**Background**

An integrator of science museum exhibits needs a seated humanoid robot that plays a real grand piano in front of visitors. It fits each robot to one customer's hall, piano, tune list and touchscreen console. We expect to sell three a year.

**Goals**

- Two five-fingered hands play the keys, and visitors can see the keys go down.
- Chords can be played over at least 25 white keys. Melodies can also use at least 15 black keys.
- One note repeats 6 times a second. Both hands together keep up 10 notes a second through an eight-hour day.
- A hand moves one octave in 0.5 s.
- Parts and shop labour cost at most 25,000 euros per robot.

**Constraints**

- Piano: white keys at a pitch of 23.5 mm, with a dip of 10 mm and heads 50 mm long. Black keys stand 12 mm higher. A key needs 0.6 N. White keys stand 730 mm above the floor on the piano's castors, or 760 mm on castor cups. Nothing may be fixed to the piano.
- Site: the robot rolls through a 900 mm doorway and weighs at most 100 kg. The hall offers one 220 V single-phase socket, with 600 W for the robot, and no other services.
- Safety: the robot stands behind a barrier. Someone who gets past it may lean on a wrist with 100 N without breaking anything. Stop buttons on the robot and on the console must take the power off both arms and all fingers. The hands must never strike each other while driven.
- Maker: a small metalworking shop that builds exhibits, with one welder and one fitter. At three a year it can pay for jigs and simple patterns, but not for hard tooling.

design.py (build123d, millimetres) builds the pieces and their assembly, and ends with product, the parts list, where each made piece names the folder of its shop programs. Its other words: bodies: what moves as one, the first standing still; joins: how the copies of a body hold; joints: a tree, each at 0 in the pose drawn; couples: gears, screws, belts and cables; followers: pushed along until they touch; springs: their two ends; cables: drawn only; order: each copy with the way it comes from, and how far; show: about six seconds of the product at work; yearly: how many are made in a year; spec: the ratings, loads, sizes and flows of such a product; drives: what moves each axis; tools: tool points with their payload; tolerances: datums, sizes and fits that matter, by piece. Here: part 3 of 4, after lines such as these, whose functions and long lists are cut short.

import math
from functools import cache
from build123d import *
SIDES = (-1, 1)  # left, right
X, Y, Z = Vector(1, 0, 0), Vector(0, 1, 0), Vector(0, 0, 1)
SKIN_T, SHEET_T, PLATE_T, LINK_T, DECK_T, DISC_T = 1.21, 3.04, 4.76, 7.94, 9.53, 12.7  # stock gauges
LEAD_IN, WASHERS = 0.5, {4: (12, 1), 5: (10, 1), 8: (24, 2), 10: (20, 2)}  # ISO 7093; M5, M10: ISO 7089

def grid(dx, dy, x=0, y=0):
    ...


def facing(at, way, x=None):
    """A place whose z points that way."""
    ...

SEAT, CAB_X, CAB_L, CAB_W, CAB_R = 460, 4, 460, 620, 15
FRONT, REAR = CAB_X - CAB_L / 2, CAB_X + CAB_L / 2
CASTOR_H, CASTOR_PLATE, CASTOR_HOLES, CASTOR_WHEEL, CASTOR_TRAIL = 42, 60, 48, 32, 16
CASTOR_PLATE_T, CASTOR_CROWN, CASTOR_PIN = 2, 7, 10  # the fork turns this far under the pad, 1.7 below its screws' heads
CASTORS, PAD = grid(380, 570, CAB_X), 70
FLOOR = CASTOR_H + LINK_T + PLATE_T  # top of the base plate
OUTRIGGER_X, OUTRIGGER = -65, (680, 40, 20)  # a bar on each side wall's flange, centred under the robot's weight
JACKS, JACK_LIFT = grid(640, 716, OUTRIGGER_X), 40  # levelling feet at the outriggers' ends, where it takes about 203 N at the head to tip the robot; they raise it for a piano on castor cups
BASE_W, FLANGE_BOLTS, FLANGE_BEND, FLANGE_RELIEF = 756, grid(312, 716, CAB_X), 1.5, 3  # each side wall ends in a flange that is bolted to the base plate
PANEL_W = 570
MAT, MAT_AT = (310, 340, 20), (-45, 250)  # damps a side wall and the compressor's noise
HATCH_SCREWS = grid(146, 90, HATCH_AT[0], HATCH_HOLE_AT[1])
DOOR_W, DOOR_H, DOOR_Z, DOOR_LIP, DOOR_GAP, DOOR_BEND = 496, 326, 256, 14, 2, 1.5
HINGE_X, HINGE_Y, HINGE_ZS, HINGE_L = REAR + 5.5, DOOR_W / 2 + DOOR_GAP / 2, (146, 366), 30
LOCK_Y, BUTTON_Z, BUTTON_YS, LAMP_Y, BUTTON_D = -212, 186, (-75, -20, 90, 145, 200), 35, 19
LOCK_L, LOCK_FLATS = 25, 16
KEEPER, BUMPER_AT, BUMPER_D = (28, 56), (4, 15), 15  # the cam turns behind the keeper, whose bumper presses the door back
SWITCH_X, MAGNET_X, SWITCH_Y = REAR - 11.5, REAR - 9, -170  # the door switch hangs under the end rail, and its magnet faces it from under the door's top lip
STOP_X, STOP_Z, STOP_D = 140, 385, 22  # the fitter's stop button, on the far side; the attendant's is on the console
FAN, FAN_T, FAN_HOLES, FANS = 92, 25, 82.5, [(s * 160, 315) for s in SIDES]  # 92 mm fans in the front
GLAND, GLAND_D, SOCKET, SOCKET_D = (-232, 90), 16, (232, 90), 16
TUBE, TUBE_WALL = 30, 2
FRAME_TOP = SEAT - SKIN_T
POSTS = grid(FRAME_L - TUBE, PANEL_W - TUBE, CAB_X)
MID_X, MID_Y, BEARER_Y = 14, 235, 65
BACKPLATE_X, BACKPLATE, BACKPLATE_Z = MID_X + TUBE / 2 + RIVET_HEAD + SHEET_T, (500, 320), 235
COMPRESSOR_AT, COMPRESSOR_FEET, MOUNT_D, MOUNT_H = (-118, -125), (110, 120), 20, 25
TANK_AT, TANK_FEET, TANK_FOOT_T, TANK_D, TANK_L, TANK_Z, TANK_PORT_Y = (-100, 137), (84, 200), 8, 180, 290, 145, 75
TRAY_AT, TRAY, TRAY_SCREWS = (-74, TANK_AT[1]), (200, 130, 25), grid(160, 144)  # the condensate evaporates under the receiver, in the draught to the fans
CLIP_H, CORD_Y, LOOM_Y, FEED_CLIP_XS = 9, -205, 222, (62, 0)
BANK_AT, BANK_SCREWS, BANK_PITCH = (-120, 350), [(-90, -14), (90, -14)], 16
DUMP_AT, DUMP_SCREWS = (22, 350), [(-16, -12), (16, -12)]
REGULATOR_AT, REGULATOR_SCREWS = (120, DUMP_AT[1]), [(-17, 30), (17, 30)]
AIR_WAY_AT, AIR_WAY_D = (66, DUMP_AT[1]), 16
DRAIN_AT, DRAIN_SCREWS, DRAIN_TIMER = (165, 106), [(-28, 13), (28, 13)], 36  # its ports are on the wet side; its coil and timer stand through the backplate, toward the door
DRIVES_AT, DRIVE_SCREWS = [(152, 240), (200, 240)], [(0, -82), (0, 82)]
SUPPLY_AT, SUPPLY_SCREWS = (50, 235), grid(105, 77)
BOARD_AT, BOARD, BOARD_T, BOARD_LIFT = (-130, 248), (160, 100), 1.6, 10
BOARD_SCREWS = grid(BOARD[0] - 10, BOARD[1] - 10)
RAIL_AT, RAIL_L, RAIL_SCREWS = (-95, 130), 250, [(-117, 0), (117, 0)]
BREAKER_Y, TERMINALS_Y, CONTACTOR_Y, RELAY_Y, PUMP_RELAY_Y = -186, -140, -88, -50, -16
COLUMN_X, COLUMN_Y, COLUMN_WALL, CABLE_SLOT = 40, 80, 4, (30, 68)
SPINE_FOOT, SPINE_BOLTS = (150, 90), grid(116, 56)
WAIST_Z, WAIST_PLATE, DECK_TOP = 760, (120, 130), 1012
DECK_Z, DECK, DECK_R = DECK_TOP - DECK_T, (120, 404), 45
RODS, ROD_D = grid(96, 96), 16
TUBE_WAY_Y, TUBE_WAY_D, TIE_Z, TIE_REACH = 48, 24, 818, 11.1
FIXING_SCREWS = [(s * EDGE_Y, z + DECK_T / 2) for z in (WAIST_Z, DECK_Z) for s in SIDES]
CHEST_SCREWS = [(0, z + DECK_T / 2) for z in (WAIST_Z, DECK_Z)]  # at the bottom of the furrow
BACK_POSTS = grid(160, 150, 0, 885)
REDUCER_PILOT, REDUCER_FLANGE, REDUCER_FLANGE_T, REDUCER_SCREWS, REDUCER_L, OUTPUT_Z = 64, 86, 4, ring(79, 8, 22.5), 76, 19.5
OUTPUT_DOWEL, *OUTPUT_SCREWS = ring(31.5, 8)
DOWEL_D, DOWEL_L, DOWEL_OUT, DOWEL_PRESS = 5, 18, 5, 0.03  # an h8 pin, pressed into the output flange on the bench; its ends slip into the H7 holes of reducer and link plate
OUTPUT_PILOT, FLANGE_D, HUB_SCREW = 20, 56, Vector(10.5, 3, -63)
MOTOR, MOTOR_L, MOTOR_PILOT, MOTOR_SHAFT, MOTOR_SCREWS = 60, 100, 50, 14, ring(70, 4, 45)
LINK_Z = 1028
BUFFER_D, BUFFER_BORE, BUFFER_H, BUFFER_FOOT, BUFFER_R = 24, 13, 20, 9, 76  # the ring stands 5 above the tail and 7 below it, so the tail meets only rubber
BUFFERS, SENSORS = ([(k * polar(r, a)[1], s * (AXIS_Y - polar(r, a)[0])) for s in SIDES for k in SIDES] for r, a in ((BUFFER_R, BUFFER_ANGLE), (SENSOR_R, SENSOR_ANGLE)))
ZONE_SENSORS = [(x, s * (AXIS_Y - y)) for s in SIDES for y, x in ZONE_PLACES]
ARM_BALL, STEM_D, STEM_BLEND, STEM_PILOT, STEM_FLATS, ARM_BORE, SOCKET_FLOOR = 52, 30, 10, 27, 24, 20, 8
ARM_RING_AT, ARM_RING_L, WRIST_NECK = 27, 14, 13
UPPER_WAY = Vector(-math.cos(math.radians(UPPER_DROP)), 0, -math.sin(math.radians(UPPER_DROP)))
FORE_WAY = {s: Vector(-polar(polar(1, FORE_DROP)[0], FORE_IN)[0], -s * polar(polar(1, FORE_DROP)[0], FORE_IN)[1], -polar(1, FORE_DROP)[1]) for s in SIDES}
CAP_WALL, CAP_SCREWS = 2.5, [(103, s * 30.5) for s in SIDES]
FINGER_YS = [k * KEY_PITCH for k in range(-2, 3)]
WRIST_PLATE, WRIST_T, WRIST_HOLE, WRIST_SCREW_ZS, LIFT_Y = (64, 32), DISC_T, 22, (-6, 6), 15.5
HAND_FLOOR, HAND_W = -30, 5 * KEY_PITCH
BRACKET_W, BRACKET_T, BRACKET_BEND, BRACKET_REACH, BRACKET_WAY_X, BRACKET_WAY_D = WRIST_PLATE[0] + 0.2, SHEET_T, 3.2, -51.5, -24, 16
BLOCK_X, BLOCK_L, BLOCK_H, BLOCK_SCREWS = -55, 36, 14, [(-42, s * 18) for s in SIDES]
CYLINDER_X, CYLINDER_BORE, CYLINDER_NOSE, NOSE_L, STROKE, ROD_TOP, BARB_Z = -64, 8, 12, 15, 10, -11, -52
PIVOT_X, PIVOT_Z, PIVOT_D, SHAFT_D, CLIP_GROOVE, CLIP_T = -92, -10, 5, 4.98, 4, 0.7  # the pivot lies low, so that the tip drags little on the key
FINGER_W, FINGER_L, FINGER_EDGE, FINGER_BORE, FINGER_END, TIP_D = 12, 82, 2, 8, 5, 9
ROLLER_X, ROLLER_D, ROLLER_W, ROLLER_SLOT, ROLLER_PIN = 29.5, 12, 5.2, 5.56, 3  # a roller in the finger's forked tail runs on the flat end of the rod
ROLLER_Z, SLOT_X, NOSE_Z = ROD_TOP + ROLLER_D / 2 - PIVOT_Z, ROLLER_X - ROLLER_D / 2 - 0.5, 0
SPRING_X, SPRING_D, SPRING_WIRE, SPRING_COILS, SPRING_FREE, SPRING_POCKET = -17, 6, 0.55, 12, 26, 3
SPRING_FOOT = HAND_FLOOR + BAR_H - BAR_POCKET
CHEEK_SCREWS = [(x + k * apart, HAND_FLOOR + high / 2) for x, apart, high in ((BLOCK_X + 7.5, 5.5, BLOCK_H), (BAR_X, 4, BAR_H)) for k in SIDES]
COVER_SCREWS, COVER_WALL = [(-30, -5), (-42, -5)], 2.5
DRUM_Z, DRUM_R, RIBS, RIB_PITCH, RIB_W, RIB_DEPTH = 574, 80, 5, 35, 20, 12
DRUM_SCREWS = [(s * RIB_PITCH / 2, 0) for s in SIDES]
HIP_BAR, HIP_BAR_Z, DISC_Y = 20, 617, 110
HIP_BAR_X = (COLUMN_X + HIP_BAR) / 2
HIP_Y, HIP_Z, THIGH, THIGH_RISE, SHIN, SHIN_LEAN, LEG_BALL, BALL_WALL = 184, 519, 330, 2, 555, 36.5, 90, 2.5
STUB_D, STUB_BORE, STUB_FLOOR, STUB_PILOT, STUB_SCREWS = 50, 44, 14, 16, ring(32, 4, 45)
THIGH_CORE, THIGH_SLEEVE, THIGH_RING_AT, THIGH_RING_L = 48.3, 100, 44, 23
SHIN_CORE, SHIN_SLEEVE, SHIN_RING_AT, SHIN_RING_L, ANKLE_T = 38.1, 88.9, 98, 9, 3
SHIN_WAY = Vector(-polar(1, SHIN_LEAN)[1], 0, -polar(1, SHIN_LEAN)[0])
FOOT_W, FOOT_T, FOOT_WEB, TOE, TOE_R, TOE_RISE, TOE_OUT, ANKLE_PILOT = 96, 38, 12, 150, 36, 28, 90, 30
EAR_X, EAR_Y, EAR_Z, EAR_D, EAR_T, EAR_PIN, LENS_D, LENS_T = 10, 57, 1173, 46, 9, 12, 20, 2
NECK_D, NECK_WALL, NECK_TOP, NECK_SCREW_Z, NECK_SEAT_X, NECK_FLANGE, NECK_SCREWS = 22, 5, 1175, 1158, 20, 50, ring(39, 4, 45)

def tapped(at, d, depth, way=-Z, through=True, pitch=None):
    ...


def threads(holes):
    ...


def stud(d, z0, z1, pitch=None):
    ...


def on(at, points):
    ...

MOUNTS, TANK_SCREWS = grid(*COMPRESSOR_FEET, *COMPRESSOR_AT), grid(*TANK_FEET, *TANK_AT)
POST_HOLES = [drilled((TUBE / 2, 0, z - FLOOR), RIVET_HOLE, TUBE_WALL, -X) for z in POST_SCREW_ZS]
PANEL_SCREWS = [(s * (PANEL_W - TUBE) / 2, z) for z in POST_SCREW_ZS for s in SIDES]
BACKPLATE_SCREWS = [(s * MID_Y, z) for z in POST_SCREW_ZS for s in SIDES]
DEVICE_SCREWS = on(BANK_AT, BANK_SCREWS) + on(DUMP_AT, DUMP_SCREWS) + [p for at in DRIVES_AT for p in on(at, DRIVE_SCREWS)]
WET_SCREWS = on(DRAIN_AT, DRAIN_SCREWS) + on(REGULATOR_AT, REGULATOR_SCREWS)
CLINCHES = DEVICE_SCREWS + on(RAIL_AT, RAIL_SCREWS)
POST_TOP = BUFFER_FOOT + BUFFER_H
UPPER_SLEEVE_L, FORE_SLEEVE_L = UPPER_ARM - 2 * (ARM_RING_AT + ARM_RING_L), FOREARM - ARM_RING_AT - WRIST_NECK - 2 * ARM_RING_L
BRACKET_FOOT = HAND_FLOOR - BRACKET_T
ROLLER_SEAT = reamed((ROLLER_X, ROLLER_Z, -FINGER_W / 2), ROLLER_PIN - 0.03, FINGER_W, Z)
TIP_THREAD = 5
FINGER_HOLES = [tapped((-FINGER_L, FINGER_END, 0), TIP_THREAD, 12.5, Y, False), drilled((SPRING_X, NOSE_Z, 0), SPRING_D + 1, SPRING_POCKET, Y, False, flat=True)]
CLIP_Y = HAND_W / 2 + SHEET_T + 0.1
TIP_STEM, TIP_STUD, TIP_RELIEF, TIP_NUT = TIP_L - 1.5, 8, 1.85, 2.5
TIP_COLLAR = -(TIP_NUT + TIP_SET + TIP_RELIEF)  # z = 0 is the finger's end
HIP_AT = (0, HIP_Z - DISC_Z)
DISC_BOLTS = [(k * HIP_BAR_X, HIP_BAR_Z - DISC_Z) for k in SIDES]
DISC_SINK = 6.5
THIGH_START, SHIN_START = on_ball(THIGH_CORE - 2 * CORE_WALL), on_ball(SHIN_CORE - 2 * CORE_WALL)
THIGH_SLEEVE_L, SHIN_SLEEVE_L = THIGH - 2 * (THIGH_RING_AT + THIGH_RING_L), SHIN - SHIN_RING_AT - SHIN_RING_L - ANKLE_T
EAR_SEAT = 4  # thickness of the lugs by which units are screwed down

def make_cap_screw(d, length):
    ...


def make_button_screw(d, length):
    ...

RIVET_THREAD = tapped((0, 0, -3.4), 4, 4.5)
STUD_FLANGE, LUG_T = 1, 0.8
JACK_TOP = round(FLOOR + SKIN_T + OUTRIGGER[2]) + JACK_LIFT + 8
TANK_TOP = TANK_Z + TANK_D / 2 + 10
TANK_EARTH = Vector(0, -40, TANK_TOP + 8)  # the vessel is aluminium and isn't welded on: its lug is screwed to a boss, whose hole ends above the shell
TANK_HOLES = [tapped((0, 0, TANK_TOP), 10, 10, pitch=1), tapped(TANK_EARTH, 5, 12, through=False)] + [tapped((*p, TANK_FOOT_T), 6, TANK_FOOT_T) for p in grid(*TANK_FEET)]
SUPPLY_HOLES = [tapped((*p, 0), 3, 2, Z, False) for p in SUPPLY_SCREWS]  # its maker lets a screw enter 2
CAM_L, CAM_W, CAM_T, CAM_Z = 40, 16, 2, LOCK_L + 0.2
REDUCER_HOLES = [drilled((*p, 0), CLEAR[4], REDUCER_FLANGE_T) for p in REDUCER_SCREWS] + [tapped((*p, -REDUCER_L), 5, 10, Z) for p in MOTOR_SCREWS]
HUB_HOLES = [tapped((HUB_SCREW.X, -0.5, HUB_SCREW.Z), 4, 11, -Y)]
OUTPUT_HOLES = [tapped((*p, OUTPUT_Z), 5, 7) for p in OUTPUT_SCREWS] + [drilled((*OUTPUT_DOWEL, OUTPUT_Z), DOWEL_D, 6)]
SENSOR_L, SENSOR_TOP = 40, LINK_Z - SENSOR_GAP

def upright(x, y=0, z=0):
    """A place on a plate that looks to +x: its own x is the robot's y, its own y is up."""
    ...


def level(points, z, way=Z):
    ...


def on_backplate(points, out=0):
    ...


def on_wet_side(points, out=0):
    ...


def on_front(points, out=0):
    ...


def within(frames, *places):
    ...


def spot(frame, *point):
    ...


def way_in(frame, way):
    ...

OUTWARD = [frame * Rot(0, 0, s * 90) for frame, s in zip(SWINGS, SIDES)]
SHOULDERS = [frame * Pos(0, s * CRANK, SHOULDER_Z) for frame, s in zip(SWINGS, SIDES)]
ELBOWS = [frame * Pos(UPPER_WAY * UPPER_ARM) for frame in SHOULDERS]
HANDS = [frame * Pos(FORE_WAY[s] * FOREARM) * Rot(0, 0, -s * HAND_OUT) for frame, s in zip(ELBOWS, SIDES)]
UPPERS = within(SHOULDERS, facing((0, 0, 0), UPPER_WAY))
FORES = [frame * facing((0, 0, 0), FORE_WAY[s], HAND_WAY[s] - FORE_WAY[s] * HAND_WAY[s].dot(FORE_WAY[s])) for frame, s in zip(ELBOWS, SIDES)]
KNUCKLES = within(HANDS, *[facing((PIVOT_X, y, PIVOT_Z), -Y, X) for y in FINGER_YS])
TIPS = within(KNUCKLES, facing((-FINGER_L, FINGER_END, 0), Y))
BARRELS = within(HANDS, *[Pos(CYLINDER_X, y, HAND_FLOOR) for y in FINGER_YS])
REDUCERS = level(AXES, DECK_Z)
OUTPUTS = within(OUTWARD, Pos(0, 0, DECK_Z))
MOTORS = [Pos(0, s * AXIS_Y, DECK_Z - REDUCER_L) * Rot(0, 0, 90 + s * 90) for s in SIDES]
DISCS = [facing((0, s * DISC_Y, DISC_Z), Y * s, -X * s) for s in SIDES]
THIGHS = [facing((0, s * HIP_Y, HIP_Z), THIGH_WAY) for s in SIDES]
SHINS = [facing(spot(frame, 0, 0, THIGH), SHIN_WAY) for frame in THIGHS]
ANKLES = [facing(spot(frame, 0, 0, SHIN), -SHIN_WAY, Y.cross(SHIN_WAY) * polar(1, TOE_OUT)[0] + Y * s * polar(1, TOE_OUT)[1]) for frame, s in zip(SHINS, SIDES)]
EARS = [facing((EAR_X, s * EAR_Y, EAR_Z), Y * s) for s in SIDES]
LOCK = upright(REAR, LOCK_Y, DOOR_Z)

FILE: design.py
STOP = facing((STOP_X, CAB_W / 2, STOP_Z), Y)
BUTTONS = [upright(REAR, y, BUTTON_Z) for y in (*BUTTON_YS, LAMP_Y)]
FLIP, BEHIND = Rot(180, 0, 0), Pos(0, 0, -SKIN_T) * Rot(180, 0, 0)
RAIL_Z = FRAME_TOP - TUBE / 2
PLUG_AT = (-800, -10, 0)
FRAME_POSTS = [Pos(x, y, FLOOR) * Rot(0, 0, 180 * (x < 0)) for x, y in POSTS + [(MID_X, s * MID_Y) for s in SIDES]]
KEEPER_AT = upright(REAR - LOCK_L, TUBE - PANEL_W / 2 + KEEPER[0] / 2, DOOR_Z + 13)
EARTHS = {"Base plate": facing((125, -50, FLOOR), Z, X), "Right side": facing((150, CAB_W / 2 - SKIN_T, 112), -Y, -Z), "Front panel": facing((FRONT + SKIN_T, -12, 97), X, -Z),
          "Door": facing((REAR - SKIN_T, LOOM_Y, 231), -X, -Z), "Waist plate": facing((42, -10, WAIST_Z + DECK_T), Z, Y)}
LUGS = {**{piece: place * Pos(0, 0, STUD_FLANGE) for piece, place in EARTHS.items()}, "Air receiver": Pos(*TANK_AT, FLOOR) * Pos(TANK_EARTH)}
CLIPS = [("Base plate-1", facing((-20, CORD_Y, FLOOR), Z, X)), ("Frame post-4", facing((POSTS[3][0] - TUBE / 2, POSTS[3][1], 300), -X, Z)), ("Door-1", facing((REAR - SKIN_T, LOOM_Y, 140), -X, Z)),
         *[("Base plate-1", facing((x, COMPRESSOR_AT[1], FLOOR), Z, X)) for x in FEED_CLIP_XS]]
BLOCK_SEATS = within(HANDS, *level(BLOCK_SCREWS, BRACKET_FOOT, -Z))
WRISTS = within(HANDS, *[facing((-WRIST_T / 2, s * (BRACKET_W / 2 + BRACKET_T), z), Y * s) for s in SIDES for z in WRIST_SCREW_ZS])


def rings(frames, start, span, length):
    return within(frames, Pos(0, 0, start), Pos(0, 0, start + span + 2 * length) * FLIP)


def on_cheeks(points, y):
    return within(HANDS, *[facing((x, s * y, z), Y * s) for s in SIDES for x, z in points])


AT = {
    "Base plate": [Pos(0, 0, FLOOR - PLATE_T)],
    "Castor pad": level(CASTORS, CASTOR_H),
    "Frame post": FRAME_POSTS,
    "Rivet nut": within(FRAME_POSTS, *[facing(hole["at"], X) for hole in POST_HOLES]),
    "Door keeper": [KEEPER_AT],
    "Door bumper": [KEEPER_AT * Pos(*BUMPER_AT, DECK_T)],
    "End rail": [facing((x, -PANEL_W / 2, RAIL_Z), Y, X) for x, _ in POSTS[:2]],
    "Bearer": [upright(POSTS[0][0] + TUBE / 2, s * y, RAIL_Z) for y in (BEARER_Y, MID_Y) for s in SIDES],
    "Seat plate": [Pos(0, 0, FRAME_TOP - DECK_T)],
    "Castor plate": level(CASTORS, CASTOR_H),
    "Castor fork": level(CASTORS, CASTOR_H),
    "Castor wheel": level(CASTORS, CASTOR_H),
    "Castor screw": level([p for at in CASTORS for p in grid(CASTOR_HOLES, CASTOR_HOLES, *at)], CASTOR_H - CASTOR_PLATE_T, -Z),
    "Levelling foot": level(JACKS, 0),
    "Foot lock nut": level(JACKS, FLOOR + SKIN_T, -Z),
    "Floor hatch": [Pos(0, 0, FLOOR - PLATE_T - SHEET_T)],
    "Hatch screw": level(HATCH_SCREWS, FLOOR - PLATE_T - SHEET_T, -Z),
    "Compressor mount": level(MOUNTS, FLOOR),
    "Compressor": level([COMPRESSOR_AT], FLOOR + MOUNT_H),
    "Air receiver": level([TANK_AT], FLOOR),
    "Receiver screw": level(TANK_SCREWS, FLOOR - PLATE_T, -Z),
    "Air unit lock nut": level(MOUNTS, FLOOR - PLATE_T, -Z) + level(MOUNTS, FLOOR + MOUNT_H + EAR_SEAT),
    "Evaporator tray": level([TRAY_AT], FLOOR),
    "Tray screw": level(on(TRAY_AT, TRAY_SCREWS), FLOOR + EAR_SEAT),
    "Pressure switch": level([TANK_AT], FLOOR + TANK_TOP),
    "Earth stud": list(EARTHS.values()),
    "Earth lug": list(LUGS.values()),
    "Earth nut": within(EARTHS.values(), Pos(0, 0, STUD_FLANGE + LUG_T)),
    "Earth screw": [LUGS["Air receiver"] * Pos(0, 0, LUG_T)],
    "Cable clip": [place for _, place in CLIPS],
    "Backplate": [upright(BACKPLATE_X - SHEET_T)],
    "Backplate screw": on_backplate(BACKPLATE_SCREWS),
    "Clinch nut": within(on_backplate(CLINCHES, -SHEET_T), FLIP) + on_backplate(WET_SCREWS),
    "Backplate bushing": within(on_wet_side([AIR_WAY_AT]), FLIP),
    "Valve bank": on_backplate([BANK_AT]),
    "Dump valve": on_backplate([DUMP_AT]),
    "Drain valve": on_wet_side([DRAIN_AT]),
    "Filter regulator": on_wet_side([REGULATOR_AT]),
    "Servo drive": on_backplate(DRIVES_AT),
    "Unit screw": on_backplate(DEVICE_SCREWS, EAR_SEAT) + on_wet_side(WET_SCREWS, EAR_SEAT),
    "Power supply": on_backplate([SUPPLY_AT]),
    "Supply screw": within(on_backplate(on(SUPPLY_AT, SUPPLY_SCREWS), -SHEET_T), FLIP),
    "DIN rail": on_backplate([RAIL_AT]),
    "Rail screw": on_backplate(on(RAIL_AT, RAIL_SCREWS), 1),
    "Breaker": on_backplate([(BREAKER_Y, RAIL_AT[1])]),
    "Terminal row": on_backplate([(TERMINALS_Y, RAIL_AT[1])]),
    "Contactor": on_backplate([(CONTACTOR_Y, RAIL_AT[1])]),
    "Safety relay": on_backplate([(RELAY_Y, RAIL_AT[1])]),
    "Compressor relay": on_backplate([(PUMP_RELAY_Y, RAIL_AT[1])]),
    "Board standoff": on_backplate(on(BOARD_AT, BOARD_SCREWS)),
    "Control board": on_backplate([BOARD_AT], BOARD_LIFT),
    "Board screw": on_backplate(on(BOARD_AT, BOARD_SCREWS), BOARD_LIFT + BOARD_T),
    "Cabinet top": [Pos(0, 0, FRAME_TOP)],
    "Left side": [facing((CAB_X, -CAB_W / 2, FLOOR), Y, -X)],
    "Right side": [facing((CAB_X, CAB_W / 2, FLOOR), -Y, X)],
    "Damping mat": [facing((MAT_AT[0], s * (CAB_W / 2 - SKIN_T), MAT_AT[1]), -Y * s, X) for s in SIDES],
    "Outrigger": [Pos(0, y, FLOOR + SKIN_T) for _, y in JACKS[::2]],
    "Flange bolt": level(FLANGE_BOLTS, FLOOR + SKIN_T + OUTRIGGER[2]),
    "Flange nut": level(FLANGE_BOLTS, FLOOR - PLATE_T, -Z),
    "Rear panel": [upright(REAR - SKIN_T)],
    "Front panel": [upright(FRONT)],
    "Panel screw": [upright(REAR, *p) for p in PANEL_SCREWS] + on_front(PANEL_SCREWS),
    "Fan frame": [upright(FRONT + SKIN_T, *p) for p in FANS],
    "Fan impeller": [upright(FRONT + SKIN_T, *p) for p in FANS],
    "Fan guard": on_front(FANS),
    "Fan screw": on_front([p for at in FANS for p in grid(FAN_HOLES, FAN_HOLES, *at)], 3),
    "Fan nut": [upright(FRONT + SKIN_T + FAN_T, *p) for at in FANS for p in grid(FAN_HOLES, FAN_HOLES, *at)],
    "Cord gland": on_front([GLAND]),
    "Gland nut": within(on_front([GLAND]), BEHIND),
    "Console socket": on_front([SOCKET]),
    "Socket nut": within(on_front([SOCKET]), BEHIND),
    "Mains plug": [Pos(PLUG_AT)],
    "Emergency stop": [STOP],
    "Stop nut": [STOP * BEHIND],
    "Door": [facing((REAR, 0, DOOR_Z), -X, -Y)],
    "Hinge pin": [Pos(HINGE_X, HINGE_Y, z) for z in HINGE_ZS],
    "Hinge sleeve": [Pos(HINGE_X, HINGE_Y, z) for z in HINGE_ZS],
    "Push button": BUTTONS[:-1],
    "Ready lamp": BUTTONS[-1:],
    "Button nut": within(BUTTONS + [LOCK], BEHIND),
    "Lock housing": [LOCK],
    "Lock plug": [LOCK],
    "Lock cam": [LOCK * Pos(0, 0, -CAM_Z - CAM_T)],
    "Lock washer": [LOCK * Pos(0, 0, -CAM_Z - CAM_T) * FLIP],
    "Lock screw": [LOCK * Pos(0, 0, -CAM_Z - CAM_T - WASHERS[4][1]) * FLIP],
    "Door switch": level([(SWITCH_X, SWITCH_Y)], FRAME_TOP - TUBE, -Z),
    "Door magnet": level([(MAGNET_X, SWITCH_Y)], DOOR_Z + DOOR_H / 2 - SKIN_T, -Z),
    "Spine foot": [Pos(0, 0, SEAT)],
    "Spine column": [Pos(0, 0, SEAT + DECK_T)],
    "Hip bar": [facing((k * HIP_BAR_X, 0, HIP_BAR_Z), Y, X) for k in SIDES],
    "Waist plate": [Pos(0, 0, WAIST_Z)],
    "Spine washer": level(SPINE_BOLTS, SEAT + DECK_T),
    "Spine bolt": level(SPINE_BOLTS, SEAT + DECK_T + WASHERS[10][1]),
    "Spine rod": level(RODS, WAIST_Z + DECK_T),
    "Rod screw": level(RODS, WAIST_Z, -Z) + level(RODS, DECK_TOP),
    "Cable tie": [facing((x, y, TIE_Z), Z, -X * x) for x, y in RODS],
    "Motor plate": [Pos(0, 0, DECK_Z)],
    "Motor plate bushing": level([(0, s * TUBE_WAY_Y) for s in SIDES], DECK_TOP, -Z),
    "Reducer housing": REDUCERS,
    "Reducer output": OUTPUTS,
    "Reducer input": REDUCERS,
    "Hub screw": within(REDUCERS, facing(HUB_SCREW, Y)),
    "Reducer screw": within(REDUCERS, *level(REDUCER_SCREWS, -REDUCER_FLANGE_T, -Z)),
    "Servo motor": MOTORS,
    "Servo rotor": MOTORS,
    "Motor screw": within(MOTORS, *level(MOTOR_SCREWS, -7, -Z)),

    "Buffer post": level(BUFFERS, DECK_TOP),
    "Buffer ring": level(BUFFERS, DECK_TOP + BUFFER_FOOT),
    "Buffer washer": level(BUFFERS, DECK_TOP + POST_TOP),
    "Buffer screw": level(BUFFERS, DECK_TOP + POST_TOP + WASHERS[8][1]),
    "Limit sensor": level(SENSORS, SENSOR_TOP),
    "Zone sensor": level(ZONE_SENSORS, SENSOR_TOP),
    "Sensor nut": level(SENSORS + ZONE_SENSORS, DECK_TOP),
    "Output flange": within(OUTPUTS, Pos(0, 0, OUTPUT_Z)),
    "Output dowel": within(OUTPUTS, Pos(*OUTPUT_DOWEL, OUTPUT_Z - DOWEL_OUT)),
    "Output screw": within(OUTWARD, *level(OUTPUT_SCREWS, LINK_Z + LINK_T)),
    "Link plate": within(OUTWARD, Pos(0, 0, LINK_Z)),
    "Shoulder cap": within(OUTWARD, Pos(0, 0, LINK_Z + LINK_T)),
    "Cap insert": within(OUTWARD, *level(CAP_SCREWS, LINK_Z + LINK_T, -Z)),
    "Cap screw": within(OUTWARD, *level(CAP_SCREWS, LINK_Z, -Z)),
    "Shoulder ball": SHOULDERS,
    "Upper arm tube": within(UPPERS, Pos(0, 0, SOCKET_FLOOR)),
    "Upper arm sleeve": within(UPPERS, Pos(0, 0, ARM_RING_AT + ARM_RING_L)),
    "Upper arm ring": rings(UPPERS, ARM_RING_AT, UPPER_SLEEVE_L, ARM_RING_L),
    "Elbow ball": [frame * facing((0, 0, 0), -UPPER_WAY, FORE_WAY[s] - UPPER_WAY * UPPER_WAY.dot(FORE_WAY[s])) for frame, s in zip(ELBOWS, SIDES)],
    "Forearm tube": within(FORES, Pos(0, 0, SOCKET_FLOOR)),
    "Forearm sleeve": within(FORES, Pos(0, 0, ARM_RING_AT + ARM_RING_L)),
    "Forearm ring": rings(FORES, ARM_RING_AT, FORE_SLEEVE_L, ARM_RING_L),
    "Wrist plate": within(HANDS, upright(-WRIST_T)),
    "Hand bracket": HANDS,
    "Tube bushing": within(HANDS, Pos(BRACKET_WAY_X, 0, BRACKET_FOOT)),
    "Wrist washer": WRISTS,
    "Wrist screw": within(WRISTS, Pos(0, 0, WASHERS[5][1])),
    "Lift screw": within(HANDS, *level([(-WRIST_T / 2, LIFT_Y)], BRACKET_FOOT, -Z)),
    "Cylinder block": HANDS,
    "Block washer": BLOCK_SEATS,
    "Block screw": within(BLOCK_SEATS, Pos(0, 0, WASHERS[4][1])),
    "Finger cylinder": BARRELS,
    "Cylinder rod": BARRELS,
    "Spring bar": HANDS,
    "Hand side plate": within(HANDS, *[facing((0, s * (HAND_W + SHEET_T) / 2 + SHEET_T / 2, 0), -Y, X) for s in SIDES]),
    "Side plate screw": on_cheeks(CHEEK_SCREWS, HAND_W / 2 + SHEET_T),
    "Finger": KNUCKLES,
    "Finger bush": within(KNUCKLES, Pos(0, 0, -FINGER_W / 2), Pos(0, 0, FINGER_W / 2) * FLIP),
    "Tail roller": within(KNUCKLES, Pos(ROLLER_X, ROLLER_Z, -ROLLER_W / 2)),
    "Roller pin": within(KNUCKLES, Pos(ROLLER_SEAT["at"])),
    "Finger tip": TIPS,
    "Tip nut": within(TIPS, FLIP),
    "Tip sleeve": TIPS,
    "Finger spring": within(HANDS, *[Pos(PIVOT_X + SPRING_X, y, SPRING_FOOT) for y in FINGER_YS]),
    "Finger shaft": within(HANDS, facing((PIVOT_X, 0, PIVOT_Z), Y)),
    "Shaft clip": within(HANDS, *[facing((PIVOT_X, s * (CLIP_Y + 0.05), PIVOT_Z), Y * s, -Z) for s in SIDES]),
    "Hand cover": HANDS,
    "Cover screw": on_cheeks(COVER_SCREWS, HAND_W / 2 + SHEET_T + COVER_WALL),
    "Abdomen": [Pos(0, 0, DRUM_Z) * Rot(0, 0, turn) for turn in (180, 0)],
    "Abdomen screw": [facing((k * (COLUMN_X / 2 + 4), y, DRUM_Z + z), X * k) for k in SIDES for y, z in DRUM_SCREWS],
    "Hip disc": DISCS,
    "Disc screw": within(DISCS, *level(DISC_BOLTS, DISC_T - DISC_SINK)),
    "Hip stub": within(DISCS, Pos(*HIP_AT, DISC_T)),
    "Stub screw": within(DISCS, *level(on(HIP_AT, STUB_SCREWS), 0, -Z)),
    "Leg ball": within(THIGHS, Pos(), Pos(0, 0, THIGH) * FLIP),
    "Thigh tube": within(THIGHS, Pos(0, 0, THIGH_START)),
    "Thigh sleeve": within(THIGHS, Pos(0, 0, THIGH_RING_AT + THIGH_RING_L)),
    "Thigh ring": rings(THIGHS, THIGH_RING_AT, THIGH_SLEEVE_L, THIGH_RING_L),
    "Shin tube": within(SHINS, Pos(0, 0, SHIN_START)),
    "Shin sleeve": within(SHINS, Pos(0, 0, SHIN_RING_AT + SHIN_RING_L)),
    "Shin ring": within(SHINS, Pos(0, 0, SHIN_RING_AT)),
    "Ankle plug": ANKLES,
    "Foot": ANKLES,
    "Foot washer": within(ANKLES, Pos(0, 0, -FOOT_WEB) * FLIP),
    "Foot screw": within(ANKLES, Pos(0, 0, -FOOT_WEB - WASHERS[8][1]) * FLIP),
    "Neck flange": [Pos(0, 0, DECK_TOP)],
    "Neck": [Pos(0, 0, DECK_TOP + PLATE_T)],
    "Neck screw": level(NECK_SCREWS, DECK_TOP + PLATE_T),
    "Torso fixing plate": [upright(DECK[0] / 2)],
    "Fixing plate screw": [upright(DECK[0] / 2 + SHEET_T, *p) for p in FIXING_SCREWS],
    "Back insert": [facing((DECK[0] / 2 + SHEET_T, *p), -X) for p in BACK_POSTS],
    "Back screw": [facing((DECK[0] / 2, *p), -X) for p in BACK_POSTS],
    "Chest screw": [facing((-DECK[0] / 2 - 6, *p), -X) for p in CHEST_SCREWS],
    "Head screw": [upright(NECK_SEAT_X, 0, NECK_SCREW_Z)],
    "Seam strip": [Rot(0, 0, 180), Pos()],
    "Ear": EARS,
    "Ear lens": within(EARS, Pos(0, 0, EAR_T - LENS_T)),
    **{name: [Pos()] for name in ("Back bracket", "Back shell", "Chest bracket", "Chest shell", "Skull", "Visor", "Face mask", "Chin")},
}


# ---------------------------------------------------------------- pieces

GREEN, SILVER, FRAME_COAT, SATIN = "#1f8a68 paint", "#c4c4c2 paint", "grey paint", "stainless steel"
STAINLESS, HARD_STAINLESS, STEEL, ALUMINIUM, NYLON = "stainless steel 304", "stainless steel 420", "mild steel S235", "aluminium 6061-T6", "PA12"


def made(material, finish, *names, folder=None, **more):
    return {name: dict(folder=folder or name.lower().replace(" ", "_"), material=material, finish=finish, **more) for name in names}


def bought(what, material, finish, grams, threads=()):
    return dict(bought=what, material=material, finish=finish, grams=grams, **({"threads": threads} if threads else {}))


def panel_nut(d, pitch, high, grams):
    return bought(f"panel nut M{d}x{pitch}", "brass", "nickel", grams, threads([tapped((0, 0, high), d, high, pitch=pitch)]))


SCREWS = {  # standard, thread, length
    "Castor screw": ("ISO7380", 6, 8), "Hatch screw": ("ISO7380", 4, 8), "Receiver screw": ("ISO4762", 6, 12), "Buffer screw": ("ISO4762", 8, 40), "Backplate screw": ("ISO4762", 4, 12),
    "Unit screw": ("ISO4762", 4, 10), "Supply screw": ("ISO7380", 3, 5), "Rail screw": ("ISO7380", 4, 8), "Board screw": ("ISO7380", 3, 6), "Panel screw": ("ISO7380", 4, 10),
    "Fan screw": ("ISO7380", 4, 35), "Lock screw": ("ISO7380", 4, 8), "Rod screw": ("ISO4762", 8, 20), "Reducer screw": ("ISO4762", 4, 12), "Motor screw": ("ISO4762", 5, 16), "Hub screw": ("ISO4762", 4, 10),
    "Output screw": ("ISO4762", 5, 20), "Cap screw": ("ISO7380", 3, 12), "Wrist screw": ("ISO4762", 5, 10), "Lift screw": ("ISO4762", 4, 35), "Block screw": ("ISO4762", 4, 16), "Side plate screw": ("ISO7380", 3, 8),
    "Cover screw": ("ISO7380", 3, 6), "Abdomen screw": ("ISO4762", 4, 8), "Disc screw": ("ISO4762", 6, 20), "Stub screw": ("ISO4762", 6, 25), "Foot screw": ("ISO4762", 8, 25),
    "Neck screw": ("ISO4762", 4, 12), "Fixing plate screw": ("ISO4762", 4, 12), "Back screw": ("ISO4762", 4, 8), "Chest screw": ("ISO4762", 4, 12), "Head screw": ("ISO4762", 5, 16),
    "Tray screw": ("ISO4762", 4, 8), "Spine bolt": ("ISO4762", 10, 25),
}
LOCKED = {"Castor screw", "Receiver screw", "Tray screw", "Rail screw", "Panel screw", "Lock screw", "Output screw", "Cap screw", "Block screw", "Side plate screw", "Cover screw", "Abdomen screw", "Foot screw",
          "Fixing plate screw", "Chest screw", "Head screw"}  # these turn, shake or clamp nylon


def called(name):
    return name + ", thread lock" * (name in LOCKED)


REDUCER = "planetary reducer, flange output, size 64, 30 to 1, 40 N m, 5 arcmin, output bearing 110 N m"
SERVO = "AC servo motor 60 mm, 220 V 200 W, 0.64 N m, 3000 rpm, 17-bit absolute encoder"
CYLINDER = "needle air cylinder 8 x 10, single acting, spring return, M12x1, 4 mm barb, flat rod end"
CASTOR = "braked low machine castor, polyurethane wheel 32, top plate 60 square, 42 high, 60 kg"
CAM_LOCK, HINGE, COOLER = "cam lock 19 x 25 with an 8 mm square drive and an M4 thread for its cam", "weld-on lift-off hinge 10 x 60, stainless", "axial fan 92 x 92 x 25, 24 V 3 W, 87 m3/h"

PIECES = {
    **made(STEEL, FRAME_COAT, "Castor pad", "Frame post", "End rail", "Bearer", "Seat plate", "Door keeper"),
    **made(STEEL, SILVER, "Base plate", "Spine foot", "Spine column", "Hip bar", "Waist plate"),
    **made(STEEL, "zinc steel", "Spine rod", "Buffer post"),
    **made(STAINLESS, SATIN, "Cabinet top", "Left side", "Right side", "Rear panel", "Front panel", "Door", "Neck flange", "Neck", "Finger tip"),
    **made(HARD_STAINLESS, SATIN, "Finger shaft"),  # hardened and ground: it bears a visitor's pull on the fingers
    **made(STAINLESS, SATIN, "Upper arm sleeve", "Forearm sleeve", "Thigh sleeve", "Shin tube", "Shin sleeve", "Thigh ring", "Shin ring", "Ankle plug", "Upper arm tube", "Forearm tube"),
    **made(STAINLESS, SATIN, "Upper arm ring", "Forearm ring", folder="arm_ring"),
    **made(STAINLESS, GREEN, "Link plate", "Shoulder ball", "Elbow ball", "Wrist plate", "Hand bracket", "Hip stub", "Thigh tube"),
    **made(ALUMINIUM, "aluminium", "Floor hatch", "Outrigger", "Backplate", "Motor plate", "Torso fixing plate", "Output flange", "Cylinder block", "Spring bar", "Ear"),
    **made(ALUMINIUM, GREEN, "Hip disc", "Finger", "Hand side plate"),
    **made("acetal (POM)", "white plastic", "Finger bush", "Tail roller"),
    **made("spring steel", "bright steel", "Finger spring"),
    **made("ABS", SILVER, "Chest shell", "Back shell"),
    **made(NYLON, SILVER, "Skull", "Face mask", "Abdomen"),
    **made(NYLON, GREEN, "Visor", "Chin", "Shoulder cap", "Hand cover", "Foot"),
    **made(NYLON, "white plastic", "Chest bracket", "Back bracket", "Seam strip"),
    **made("acrylic", "#f0a050 plastic", "Ear lens"),
    **made("FR4", "green", "Control board"),
    **{called(name): {"bought": f"{standard} M{d}x{length}"} for name, (standard, d, length) in SCREWS.items()},
    **{called(name): {"bought": what} for name, what in {
        "Spine washer": "ISO7089 M10", "Foot lock nut": "ISO4032 M10", "Air unit lock nut": "ISO7040 M6", "Fan nut": "ISO10511 M4", "Sensor nut": "ISO4035 M8x1",
        "Flange bolt": "ISO4017 M8x40", "Flange nut": "ISO7040 M8", "Wrist washer": "ISO7089 M5", "Tip nut": "ISO4035 M5", "Roller pin": "ISO2338 3x12",
        "Clinch nut": "CLINCH M4", "Output dowel": f"ISO2338 {DOWEL_D}x{DOWEL_L}", "Cap insert": "INSERT M3x5", "Back insert": "INSERT M4x8", "Shaft clip": "DIN6799 4"}.items()},
    "Rivet nut": {**bought("blind rivet nut M4, flat head, sheet 0.5-3, steel", "steel", "zinc steel", 1.4, threads([RIVET_THREAD])), "set": True},
    "Leg ball": bought("hollow stainless steel ball 90 x 2.5", STAINLESS, GREEN, 478),
    "Tip sleeve": bought("silicone end cap 6.5 x 18", "silicone", "#ece8e0 plastic", 1),
    "Castor plate": bought(CASTOR, "steel", "zinc steel", 72),
    "Castor fork": bought(CASTOR, "steel", "zinc steel", 78),
    "Castor wheel": bought(CASTOR, "rubber", "black rubber", 16),
    "Levelling foot": bought("levelling foot M10 x 100, base 50, 350 kg", "steel", "blackened steel", 106, stud(10, 24, JACK_TOP)),
    "Compressor mount": bought("rubber buffer mount 20 x 25 M6, two studs 18 mm, 40 Shore A", "rubber", "black rubber", 24, stud(6, 0, -18) + stud(6, MOUNT_H, MOUNT_H + 18)),
    "Door bumper": bought("rubber buffer 15 x 15 M4, one stud 10 mm", "rubber", "black rubber", 6, stud(4, 0, -10)),
    "Buffer ring": bought("polyurethane rubber spring 24 x 13 x 20, 80 Shore A", "rubber", "red plastic", 8),
    "Compressor": bought("oil-free twin piston compressor 220 V 280 W, 2800 rpm, 20 l/min at 5 bar, 8 bar, with unloader, thermal cut-out and earth terminal", "aluminium", "aluminium", 5600),
    "Air receiver": bought("aluminium air receiver 6 l, 10 bar, with check valve, safety valve at 8 bar, earth boss tapped M5 and 6 mm drain elbow", "aluminium", "blue paint", 2300, threads(TANK_HOLES)),
    "Pressure switch": bought("pressure switch, on at 4.5 and off at 7 bar, gold contacts 24 V 50 mA, M10x1 with sealing ring", "brass", "brass", 70, stud(10, 0, -8, 1)),
    "Valve bank": bought("valve bank, ten 3/2 solenoid valves 10 mm, 24 V 1 W, 4 mm push-in outlets", "aluminium", "aluminium", 620),
    "Dump valve": bought("pneumatic solenoid valve 3/2, 24 V DC 3 W, closed at rest, 6 mm push-in", "aluminium", "aluminium", 170),
    "Drain valve": bought("timer drain solenoid valve 2/2, 24 V DC 5 W, 10 bar, with throttle, silencer and test button, 6 mm push-in", "brass", "dark grey plastic", 210),
    "Evaporator tray": bought("condensate evaporator tray 0.6 l, self-limiting PTC 24 V 20 W, 60 C, with thermal fuse and float switch", "stainless steel", SATIN, 380),
    "Damping mat": bought("self-adhesive acoustic foam mat 310 x 340 x 20, flame retardant", "foam", "dark grey foam", 110),
    "Filter regulator": bought("filter regulator G1/4 with automatic drain, gauge and bracket, set to 4 bar", "aluminium", "grey paint", 310),
    "Servo drive": bought("AC servo drive 220 V 200 W, 1.6 A rated, 5.8 A peak, step and direction, Modbus, safe torque off, dynamic brake", "aluminium", "dark grey plastic", 800),
    "Power supply": bought("enclosed power supply 24 V 108 W, 4.5 A, 129 x 97 x 30, with terminal cover", "aluminium", "aluminium", 340, threads(SUPPLY_HOLES)),
    "DIN rail": bought("top hat rail 35 x 7.5 x 250", "steel", "zinc steel", 81),
    "Breaker": bought("RCBO main switch and circuit breaker 230 V C6, 30 mA, with rail clip", "PA6", "white plastic", 190),
    "Terminal row": bought("terminal block row 2.5 mm2 for L, N, PE and 24 V, with rail clip", "PA6", "grey plastic", 90),
    "Contactor": bought("contactor 3 x 9 A, coil 24 V DC, with rail clip", "PA6", "dark grey plastic", 230),
    "Safety relay": bought("two-channel safety relay 24 V, manual reset, with rail clip", "PA6", "yellow plastic", 160),
    "Compressor relay": bought("solid state relay 230 V 10 A for motors, control 24 V DC, with heat sink and rail clip", "PA6", "dark grey plastic", 200),
    "Board standoff": bought("hexagon standoff M3 x 10, male-female", "brass", "nickel", 2, stud(3, 0, -6) + threads([tapped((0, 0, BOARD_LIFT), 3, 6)])),
    "Earth stud": bought("weld stud M5 x 12, ISO 13918 PT, stainless", STAINLESS, SATIN, 1.6, stud(5, STUD_FLANGE, 12)),
    "Earth lug": bought("ring terminal M5, 1.5 mm2", "copper", "tin", 1),
    "Earth nut": bought("serrated flange nut M5, class 8, zinc plated, DIN 6923", "steel", "zinc steel", 2.1, threads([tapped((0, 0, 5), 5, 5)])),
    "Earth screw": bought("serrated hex flange bolt M5 x 10, class 8.8, zinc plated, DIN 6921", "steel", "zinc steel", 4.2, stud(5, 0, -10)),
    "Cable clip": bought("self-adhesive cable clip 20 x 20 with tie, for bundles to 9.5", "PA6", "white plastic", 1.5),
    "Cable tie": {**bought("cable tie 4.8 x 200, nylon, 220 N", "PA6", "white plastic", 0.7), "flexible": True},
    "Fan frame": bought(COOLER, "PBT", "black plastic", 60),
    "Fan impeller": bought(COOLER, "PBT", "black plastic", 30),
    "Fan guard": bought("finger guard for a 92 mm fan", "ABS", "black plastic", 12),
    "Cord gland": bought("cable gland M16 with cord grip", "PA6", "black plastic", 8, stud(GLAND_D, 0, -12, 1.5)),
    "Gland nut": panel_nut(GLAND_D, 1.5, 4, 7),
    "Console socket": bought("circular panel socket M16, 8 pins, for the touchscreen and the stop button of the console", "zinc", "nickel", 14, stud(SOCKET_D, 0, -12, 1)),
    "Socket nut": panel_nut(SOCKET_D, 1, 4, 4),
    "Mains plug": bought("mains plug 250 V 10 A, three pins, moulded on its cord", "PVC", "white plastic", 40),
    "Emergency stop": bought("emergency stop button 22 mm, 40 mm head, twist release, 2 NC", "PA6", "red plastic", 60, stud(STOP_D, 0, -14, 1.5)),
    "Stop nut": panel_nut(STOP_D, 1.5, 6, 12),
    "Hinge pin": bought(HINGE, STAINLESS, SATIN, 27),
    "Hinge sleeve": bought(HINGE, STAINLESS, SATIN, 18),
    "Push button": bought("stainless vandal-proof push button 19 mm, momentary, 24 V 5 A", "stainless steel", SATIN, 22, stud(BUTTON_D, 0, -12, 1)),
    "Ready lamp": bought("pilot lamp 19 mm, green LED 24 V", "brass", "#30e0a0 plastic", 18, stud(BUTTON_D, 0, -12, 1)),
    "Button nut": panel_nut(BUTTON_D, 1, 3, 3),
    "Lock housing": bought(CAM_LOCK, "zinc", "chrome", 25, stud(BUTTON_D, 0, -LOCK_L, 1)),
    "Lock plug": bought(CAM_LOCK, "zinc", "chrome", 22, threads([tapped((0, 0, -CAM_Z - CAM_T), 4, 10, Z)])),
    "Lock cam": bought("straight cam 40 mm, 8 mm square, sold with the lock", "steel", "zinc steel", 10),
    **dict.fromkeys(("Lock washer", "Block washer"), bought("large washer M4, ISO 7093", "steel", "zinc steel", 1)),
    **dict.fromkeys(("Foot washer", "Buffer washer"), bought("large washer M8, ISO 7093", "steel", "zinc steel", 6)),
    "Motor plate bushing": bought("snap bushing grommet for a 24 mm hole in plate of 9.5, bore 20.6", "PA6", "black plastic", 2),
    **dict.fromkeys(("Tube bushing", "Backplate bushing"), bought("snap bushing grommet for a 16 mm hole, bore 12.6", "PA6", "black plastic", 0.7)),
    "Door switch": bought("magnetic door switch 24 V, two contacts, self-adhesive", "ABS", "white plastic", 6),
    "Door magnet": bought("magnet for a door switch, self-adhesive", "ABS", "white plastic", 6),
    "Reducer housing": bought(REDUCER, "steel", "blackened steel", 1000, threads(REDUCER_HOLES)),
    "Reducer output": bought(REDUCER, "steel", "bright steel", 380, threads(OUTPUT_HOLES)),
    "Reducer input": bought(REDUCER, "steel", "bright steel", 110, threads(HUB_HOLES)),
    "Servo motor": bought(SERVO, "aluminium", "black paint", 720),
    "Servo rotor": bought(SERVO, "steel", "bright steel", 330),
    "Limit sensor": bought("inductive limit switch M8x1, 24 V NPN, 2 mm", "brass", "nickel", 15, stud(8, 0, -32, 1)),
    "Zone sensor": bought("inductive proximity switch M8x1, 24 V PNP, normally closed, 2 mm", "brass", "nickel", 15, stud(8, 0, -32, 1)),
    "Finger cylinder": bought(CYLINDER, "brass", "nickel", 19, stud(CYLINDER_NOSE, 0, NOSE_L, 1)),
    "Cylinder rod": bought(CYLINDER, "stainless steel", SATIN, 5),
}
PIECES["Finger"]["threads"] = threads(FINGER_HOLES)
PIECES["Finger tip"]["threads"] = stud(TIP_THREAD, TIP_COLLAR + TIP_RELIEF, TIP_STUD)


def placed(name, piece):
    return [place * piece for place in AT[name]]


def make_screw(name):
    standard, d, length = SCREWS[name]
    return (make_cap_screw if standard == "ISO4762" else make_button_screw)(d, length)


# ---------------------------------------------------------------- copies, joins and order

HANDED = {-1: "left", 1: "right"}


def every(*names):
    return [f"{called(name)}-{k + 1}" for name in names for k in range(len(AT[name]))]


def of(side, *names):
    """The copies of one side."""
    return [copy for name in names for copy in (every(name)[:len(AT[name]) // 2] if side < 0 else every(name)[len(AT[name]) // 2:])]


def place_of(copy):
    name, _, number = copy.rpartition("-")
    return AT[name.split(",")[0]][int(number) - 1]


def join(how, first, second):
    """Joins the copies of two pieces in turn; where one has more, several go to one."""
    a, b = (every(n) if n in AT else [n] for n in (first, second))
    count = max(len(a), len(b))
    return [[a[k * len(a) // count], b[k * len(b) // count], how] for k in range(count)]


def put(copies, way=Z, travel=60, own=True):
    """Steps for copies that come from way: in their own axes, or in the robot's."""
    steps = {}
    for copy in every(copies) if isinstance(copies, str) else copies:
        steps.setdefault(tuple(round(v, 5) + 0.0 for v in (way_in(place_of(copy), way) if own else way)), []).append(copy)
    return [{"put": names, "from": list(way), "travel": travel} for way, names in steps.items()]


def each(copies, *how, **more):
    return [step for copy in (every(copies) if isinstance(copies, str) else copies) for step in put([copy], *how, **more)]


def unit(names, *how, side=0, **more):
    """The parts of each bought unit go in together."""
    return [{**put(parts[:1], *how, **more)[0], "put": list(parts)} for parts in zip(*(of(side, n) if side else every(n) for n in names))]


def group(name, steps, way, travel):
    steps[0] = {"put": steps[0]["put"]}
    return [{"group": name, "steps": steps}, {"put": ["@" + name], "from": [round(v, 5) for v in way], "travel": travel}]


def earthing(piece):
    """The stud that is welded to a piece, its lug and its nut."""
    return [every(name)[list(EARTHS).index(piece)] for name in ("Earth stud", "Earth lug", "Earth nut")]


def sleeved(s, limb):
    """A core tube with its sleeve between two rings."""
    near, far = of(s, limb + " ring")
    return put(of(s, limb + " tube")) + put([near], -Z, 60) + put(of(s, limb + " sleeve"), Z, 260) + put([far], -Z, 60)


def finger_copies(s, k):
    return [of(s, name)[k] for name in ("Finger", "Tail roller", "Roller pin", "Finger tip", "Tip nut", "Tip sleeve")] + of(s, "Finger bush")[2 * k:2 * k + 2]


def hand_steps(s):
    frame, (near, far) = HANDS[s > 0], of(s, "Hand side plate")
    screws, clips = of(s, "Side plate screw"), of(s, "Shaft clip")
    steps = put(of(s, "Cylinder block")) + unit(("Finger cylinder", "Cylinder rod"), -Z, 40, side=s) + put([near], Z, 30) + put(screws[:2], Z, 15)
    steps += put(of(s, "Spring bar"), Y, 30) + put(screws[2:4], Z, 15) + put([far], -Z, 30) + put(screws[4:], Z, 15) + put(of(s, "Finger spring"), Z, 40)
    for k in range(5):
        finger, roller, axle, tip, nut, sleeve, *bushes = finger_copies(s, k)
        fitted = group(f"{HANDED[s]} tip {k + 1}", put([tip]) + each([nut, sleeve], -Z, 30), -Z, 30)
        steps += group(f"{HANDED[s]} finger {k + 1}", put([finger]) + put([roller], X, 20) + put([axle], -Z, 20) + each(bushes, -Z, 30) + fitted, Z, 60)
    steps += put(of(s, "Finger shaft"), Z, 140) + put(clips, -X, 15)
    return (put(of(s, "Hand bracket"), -X, 40) + put(of(s, "Lift screw"), Z, 40) + put(of(s, "Wrist washer"), Z, 20) + put(of(s, "Wrist screw"), Z, 20) + put(of(s, "Tube bushing"), -Z, 15)
            + group(f"{HANDED[s]} hand", steps, way_in(frame, -X), 80) + put(of(s, "Block washer"), Z, 25) + put(of(s, "Block screw"), Z, 25) + put(of(s, "Hand cover"), Z, 50) + put(of(s, "Cover screw"), Z, 15))


def arm_steps(s):
    k = s > 0
    steps = sleeved(s, "Upper arm") + put(of(s, "Shoulder ball"), -UPPER_WAY, 30) + put(of(s, "Elbow ball"), -Z, 30) + put(of(s, "Link plate"), Z, 30)
    steps += group(f"{HANDED[s]} forearm", sleeved(s, "Forearm") + put(of(s, "Wrist plate"), -Z, 30), way_in(FORES[k], Z), 40)
    flange = group(f"{HANDED[s]} flange", put(of(s, "Output flange")) + put(of(s, "Output dowel"), -Z, 35), Z, 30)
    return (flange + group(f"{HANDED[s]} arm", steps, Z, 30) + put(of(s, "Output screw"), Z, 45) + hand_steps(s)
            + group(f"{HANDED[s]} cap", put(of(s, "Shoulder cap")) + put(of(s, "Cap insert"), Z, 15), Z, 70) + put(of(s, "Cap screw"), Z, 16))


def leg_steps(s):
    hip, knee = of(s, "Leg ball")
    shin = put(of(s, "Shin tube")) + put(of(s, "Shin ring"), -Z, 80) + put(of(s, "Shin sleeve"), Z, 460) + put(of(s, "Ankle plug"), -Z, 30)
    steps = sleeved(s, "Thigh") + put([hip, knee], -Z, 30) + put(of(s, "Hip stub"), -Z, 30) + group(f"{HANDED[s]} shin", shin, SHIN_WAY, 40)
    steps += put(of(s, "Foot"), -Z, 50) + put(of(s, "Foot washer"), Z, 30) + put(of(s, "Foot screw"), Z, 55) + put(of(s, "Hip disc"), -Z, 30) + put(of(s, "Stub screw"), Z, 35)
    return group(f"{HANDED[s]} leg", steps, Y * s, 250) + put(of(s, "Disc screw"), Z, 35)


# The air tubes are drawn through each arm before it goes on, and the cables are laid as their units go in; neither has a step
ORDER = [
    {"put": ["Base plate-1"]}, *put("Castor pad", -Z), *put("Frame post"), *put("End rail", Z, own=False), *put("Bearer", Z, own=False), *put("Seat plate"), *put("Door keeper", X, 30),
    *each(earthing("Base plate"), Z, 20), *put("Rivet nut", Z, 15), *unit(("Castor plate", "Castor fork", "Castor wheel"), -Z), *put("Castor screw", Z, 70),
    *put([clip for clip in every("Cable clip") if clip != "Cable clip-3"], Z, 20), *put("Evaporator tray", Z, 40), *put("Tray screw", Z, 40),
    *put("Compressor mount", Z, 30), {"put": ["Compressor-1"], "path": [[0, 0, 20], [-220, 0, 0]]}, *put("Air unit lock nut", Z, 25),
    {"group": "switchgear", "steps": [{"put": ["Backplate-1"]}, *put("Clinch nut", Z, 15), *put(every("Valve bank", "Dump valve", "Servo drive", "Power supply", "DIN rail", "Board standoff")), *put("Backplate bushing", -Z, 20),
                                      *put(every("Unit screw")[:len(DEVICE_SCREWS)], Z, 130), *put("Supply screw", Z, 15), *put("Rail screw", Z, 20), *put(every("Breaker", "Terminal row", "Contactor", "Safety relay", "Compressor relay")),
                                      *put("Control board"), *put("Board screw", Z, 15)]},
    {"put": ["@switchgear"], "path": [[15, 0, 0], [0, -600, 0]]}, *put("Backplate screw", Z, 20), *put(every("Drain valve", "Filter regulator")), *put(every("Unit screw")[len(DEVICE_SCREWS):], Z, 80),
    {"put": ["Air receiver-1"], "path": [[0, 0, 32], [0, 320, 0]]}, *put("Receiver screw", Z, 25), *put("Pressure switch", Z, 20), *each(every("Earth lug")[-1:] + every("Earth screw"), Z, 20),
    *group("hood", [*put("Cabinet top"), *put(every("Left side", "Right side"), -Z), *put("Rear panel"), *put("Hinge pin", X), *each(earthing("Right side"), Z, 20), *put("Emergency stop"), *put("Stop nut", Z, 50),
                    *put("Damping mat", Z, 30)], Z, 450),
    *put("Outrigger"), *put("Flange bolt", Z, 50), *put("Flange nut", Z, 40),
    *[step for k, (foot, nut) in enumerate(zip(every("Levelling foot"), every("Foot lock nut")), 1) for step in group(f"jack {k}", put([foot]) + put([nut], -Z, 30), -Z, 70)],
    *put(every("Panel screw")[:4], Z, 20), *put("Door switch", Z, 20), *put("Door bumper", Z, 30),
    {"group": "door", "steps": [{"put": ["Door-1"]}, *put("Hinge sleeve", X), *each(earthing("Door"), Z, 20), *put(every("Push button", "Ready lamp")), *unit(("Lock housing", "Lock plug")),
                                *put("Button nut", Z, 45), *put(["Door magnet-1", "Cable clip-3"], Z, 20)]},
    {"put": ["@door"], "turn": {"at": [HINGE_X, HINGE_Y, 0], "axis": [0, 0, 1], "angle": 120}, "from": [0, 0, 1], "travel": 30},
    *[{"put": [copy], "path": [[-60, 0, 0], [0, 60, 155], [-450, 0, 0]]} for copy in every("Lock cam", "Lock washer", "Lock screw")],  # through the open front
    *group("front", [*put("Front panel"), *each(earthing("Front panel"), Z, 20), *unit(("Fan frame", "Fan impeller")), *put("Fan guard"), *put("Fan screw"), *put("Fan nut", Z, 20),
                     *put(every("Cord gland", "Console socket")), *put(every("Gland nut", "Socket nut"), Z, 30)], -X, 60), *put(every("Panel screw")[4:], Z, 20),
    *put("Floor hatch", -Y, 320), *put("Hatch screw", Z, 20),
    *group("spine", [*put("Spine column"), *put("Spine foot", -Z), *put("Waist plate"), *[step for k, copy in zip(SIDES, every("Hip bar")) for step in put([copy], X * k, own=False)],
                     *each(earthing("Waist plate"), Z, 20)], Z, 60),
    *put("Spine washer", Z, 30), *put("Spine bolt", Z, 30), *put("Spine rod"), *put(every("Rod screw")[:4], Z, 30),
    *group("drives", [*put("Motor plate"), *unit(("Reducer housing", "Reducer output", "Reducer input"), -Z), *put("Reducer screw", Z, 90),
                      *unit(("Servo motor", "Servo rotor"), -Z), *put("Motor screw", Z, 110), *put("Hub screw", Z, 45), *put(every("Limit sensor", "Zone sensor"), -Z, 40), *put("Sensor nut", Z, 25),
                      *put("Buffer post", Z, 30), *put("Buffer ring", Z, 30), *put("Buffer washer", Z, 30), *put("Buffer screw", Z, 45), *put("Motor plate bushing", -Z, 25)], Z, 200),
    *put(every("Rod screw")[4:], Z, 30), {"put": every("Cable tie"), "in_place": "tied"},
    *group("neck", put("Neck flange") + put("Neck"), Z, 40), *put("Neck screw", Z, 25),
    *[step for s in SIDES for step in arm_steps(s)],
    *each("Abdomen", X, 100), *put("Abdomen screw", Z, 80), *[step for s in SIDES for step in leg_steps(s)],
    *put("Torso fixing plate"), *put("Fixing plate screw", Z, 25),
    *group("back", put("Back bracket") + put("Back insert", Z, 20) + put("Back shell", X, 150) + put("Seam strip", -Y, 30), X, 150), *put("Back screw", Z, 150),
    *group("chest", put("Chest bracket") + put("Chest shell", -X, 150), -X, 150), *put("Chest screw", Z, 90),
    *group("head", put("Skull") + put("Visor", -X, 100) + put("Face mask", -X - Z * 0.3, 100) + put("Chin", -X - Z, 60) + put("Ear", Z, 20) + put("Ear lens", Z, 20), Z, 90), *put("Head screw", Z, 60),
    *put("Mains plug"),
]

# Stainless steel is TIG welded, the frame and the spine MAG welded; the earth studs are shot on, and masked when painting.
# Arms and legs are welded in left and right jigs, which hold an arm by its link plate's pilot and dowel hole, a leg by its stub; the wrist plate is drilled in the jig afterwards.
JOINS = [
    *[[earthing(piece)[0], piece + "-1", "weld"] for piece in EARTHS], *[[clip, copy, "glue"] for clip, (copy, _) in zip(every("Cable clip"), CLIPS)], *join("tie", "Cable tie", "Spine rod"),
    *join("stake", "Rivet nut", "Frame post"),  # folded by a setting tool
    *join("press", "Clinch nut", "Backplate"), *join("weld", "Door keeper", "Frame post-2"), *join("snap", "Motor plate bushing", "Motor plate"),
    *join("weld", "Castor pad", "Base plate"), *join("snap", "Backplate bushing", "Backplate"),
    *[[mat, side, "glue"] for mat, side in zip(every("Damping mat"), every("Left side", "Right side"))], *join("weld", "Frame post", "Base plate"),
    *[[f"Frame post-{k + 1}", rail, "weld"] for k, rail in enumerate(every("End rail") * 2 + every("Bearer")[2:])],
    *[[bearer, rail, "weld"] for bearer in every("Bearer") for rail in every("End rail")], *[["Seat plate-1", bearer, "weld"] for bearer in every("Bearer")[:2]],
    *[[side, other, "weld"] for side in every("Left side", "Right side") for other in every("Cabinet top", "Rear panel")], *join("weld", "Rear panel", "Cabinet top"),
    *join("weld", "Hinge pin", "Rear panel"), *join("weld", "Hinge sleeve", "Door"), *join("glue", "Door switch", "End rail-2"), *join("glue", "Door magnet", "Door"),
    *[[copy, "DIN rail-1", "snap"] for copy in every("Breaker", "Terminal row", "Contactor", "Safety relay", "Compressor relay")],
    *[[copy, "Spine column-1", "weld"] for copy in every("Spine foot", "Waist plate", "Hip bar")], *join("weld", "Neck", "Neck flange"),
    *join("clamp", "Reducer input", "Servo rotor"), *join("press", "Output dowel", "Output flange"),
    *[pair for limb in ("Upper arm", "Forearm", "Thigh", "Shin") for part in (" tube", " sleeve") for pair in join("weld", limb + " ring", limb + part)],
    *[pair for a, b in (("Shoulder ball", "Link plate"), ("Shoulder ball", "Upper arm tube"), ("Elbow ball", "Upper arm tube"), ("Elbow ball", "Forearm tube"), ("Wrist plate", "Forearm tube"),
                        ("Leg ball", "Thigh tube"), ("Ankle plug", "Shin sleeve")) for pair in join("weld", a, b)],
    *[[ball, other, "weld"] for s in SIDES for ball, other in zip(of(s, "Leg ball"), of(s, "Hip stub", "Shin tube"))],
    *join("snap", "Tube bushing", "Hand bracket"), *join("press", "Finger bush", "Finger"), *join("press", "Roller pin", "Finger"),
    *join("press", "Tip sleeve", "Finger tip"),  # stretched over it
    *join("press", "Cap insert", "Shoulder cap"), *join("press", "Back insert", "Back bracket"),  # knurled, and melted in
    *[pair for a, b in (("Back bracket", "Back shell"), ("Seam strip", "Back shell"), ("Chest bracket", "Chest shell"), ("Visor", "Skull"), ("Face mask", "Skull"), ("Face mask", "Visor"), ("Chin", "Face mask"), ("Ear", "Skull"), ("Ear lens", "Ear"))
      for pair in join("glue", a, b)],
]


# ---------------------------------------------------------------- what moves

ARM_PIECES = ("Reducer output", "Output flange", "Output dowel", "Output screw", "Link plate", "Shoulder cap", "Cap insert", "Cap screw", "Shoulder ball", "Upper arm tube", "Upper arm sleeve", "Upper arm ring",
              "Elbow ball", "Forearm tube", "Forearm sleeve", "Forearm ring", "Wrist plate", "Hand bracket", "Tube bushing", "Wrist washer", "Wrist screw", "Lift screw", "Cylinder block", "Block washer", "Block screw", "Finger cylinder", "Spring bar",
              "Hand side plate", "Side plate screw", "Finger spring", "Finger shaft", "Shaft clip", "Hand cover", "Cover screw")
BODIES = {"base": ["Base plate-1"],  # the own movements of fans, buttons and tail rollers are left out
          "door": every("Door", "Hinge sleeve", "Push button", "Ready lamp", "Button nut", "Lock housing", "Door magnet") + earthing("Door") + ["Cable clip-3"],
          "lock": every("Lock plug", "Lock cam", "Lock washer", "Lock screw")}
JOINTS = [{"name": "door", "type": "hinge", "on": "base", "moves": "door", "at": [HINGE_X, HINGE_Y, DOOR_Z], "axis": [0, 0, 1], "range": [0, 165], "after": {"lock": 90}, "lifts_off": True},
          {"name": "lock", "type": "hinge", "on": "door", "moves": "lock", "at": LOCK.position, "axis": [1, 0, 0], "range": [0, 90], "holds_by": every("Lock plug", "Lock housing")}]

for k, centre in enumerate(CASTORS):
    fork, wheel = f"castor {k + 1}", f"castor wheel {k + 1}"
    BODIES[fork], BODIES[wheel] = [every("Castor fork")[k]], [every("Castor wheel")[k]]
    JOINTS += [{"name": f"swivel {k + 1}", "type": "hinge", "on": "base", "moves": fork, "at": [*centre, CASTOR_H - CASTOR_CROWN], "axis": [0, 0, 1]},
               {"name": wheel, "type": "hinge", "on": fork, "moves": wheel, "at": spot(AT["Castor wheel"][k], -CASTOR_TRAIL, 0, CASTOR_WHEEL / 2 - CASTOR_H), "axis": way_in(AT["Castor wheel"][k], Y)}]
COUPLES, FOLLOWERS, SPRINGS, DRIVES, TOOLS = [], [], [], [], []
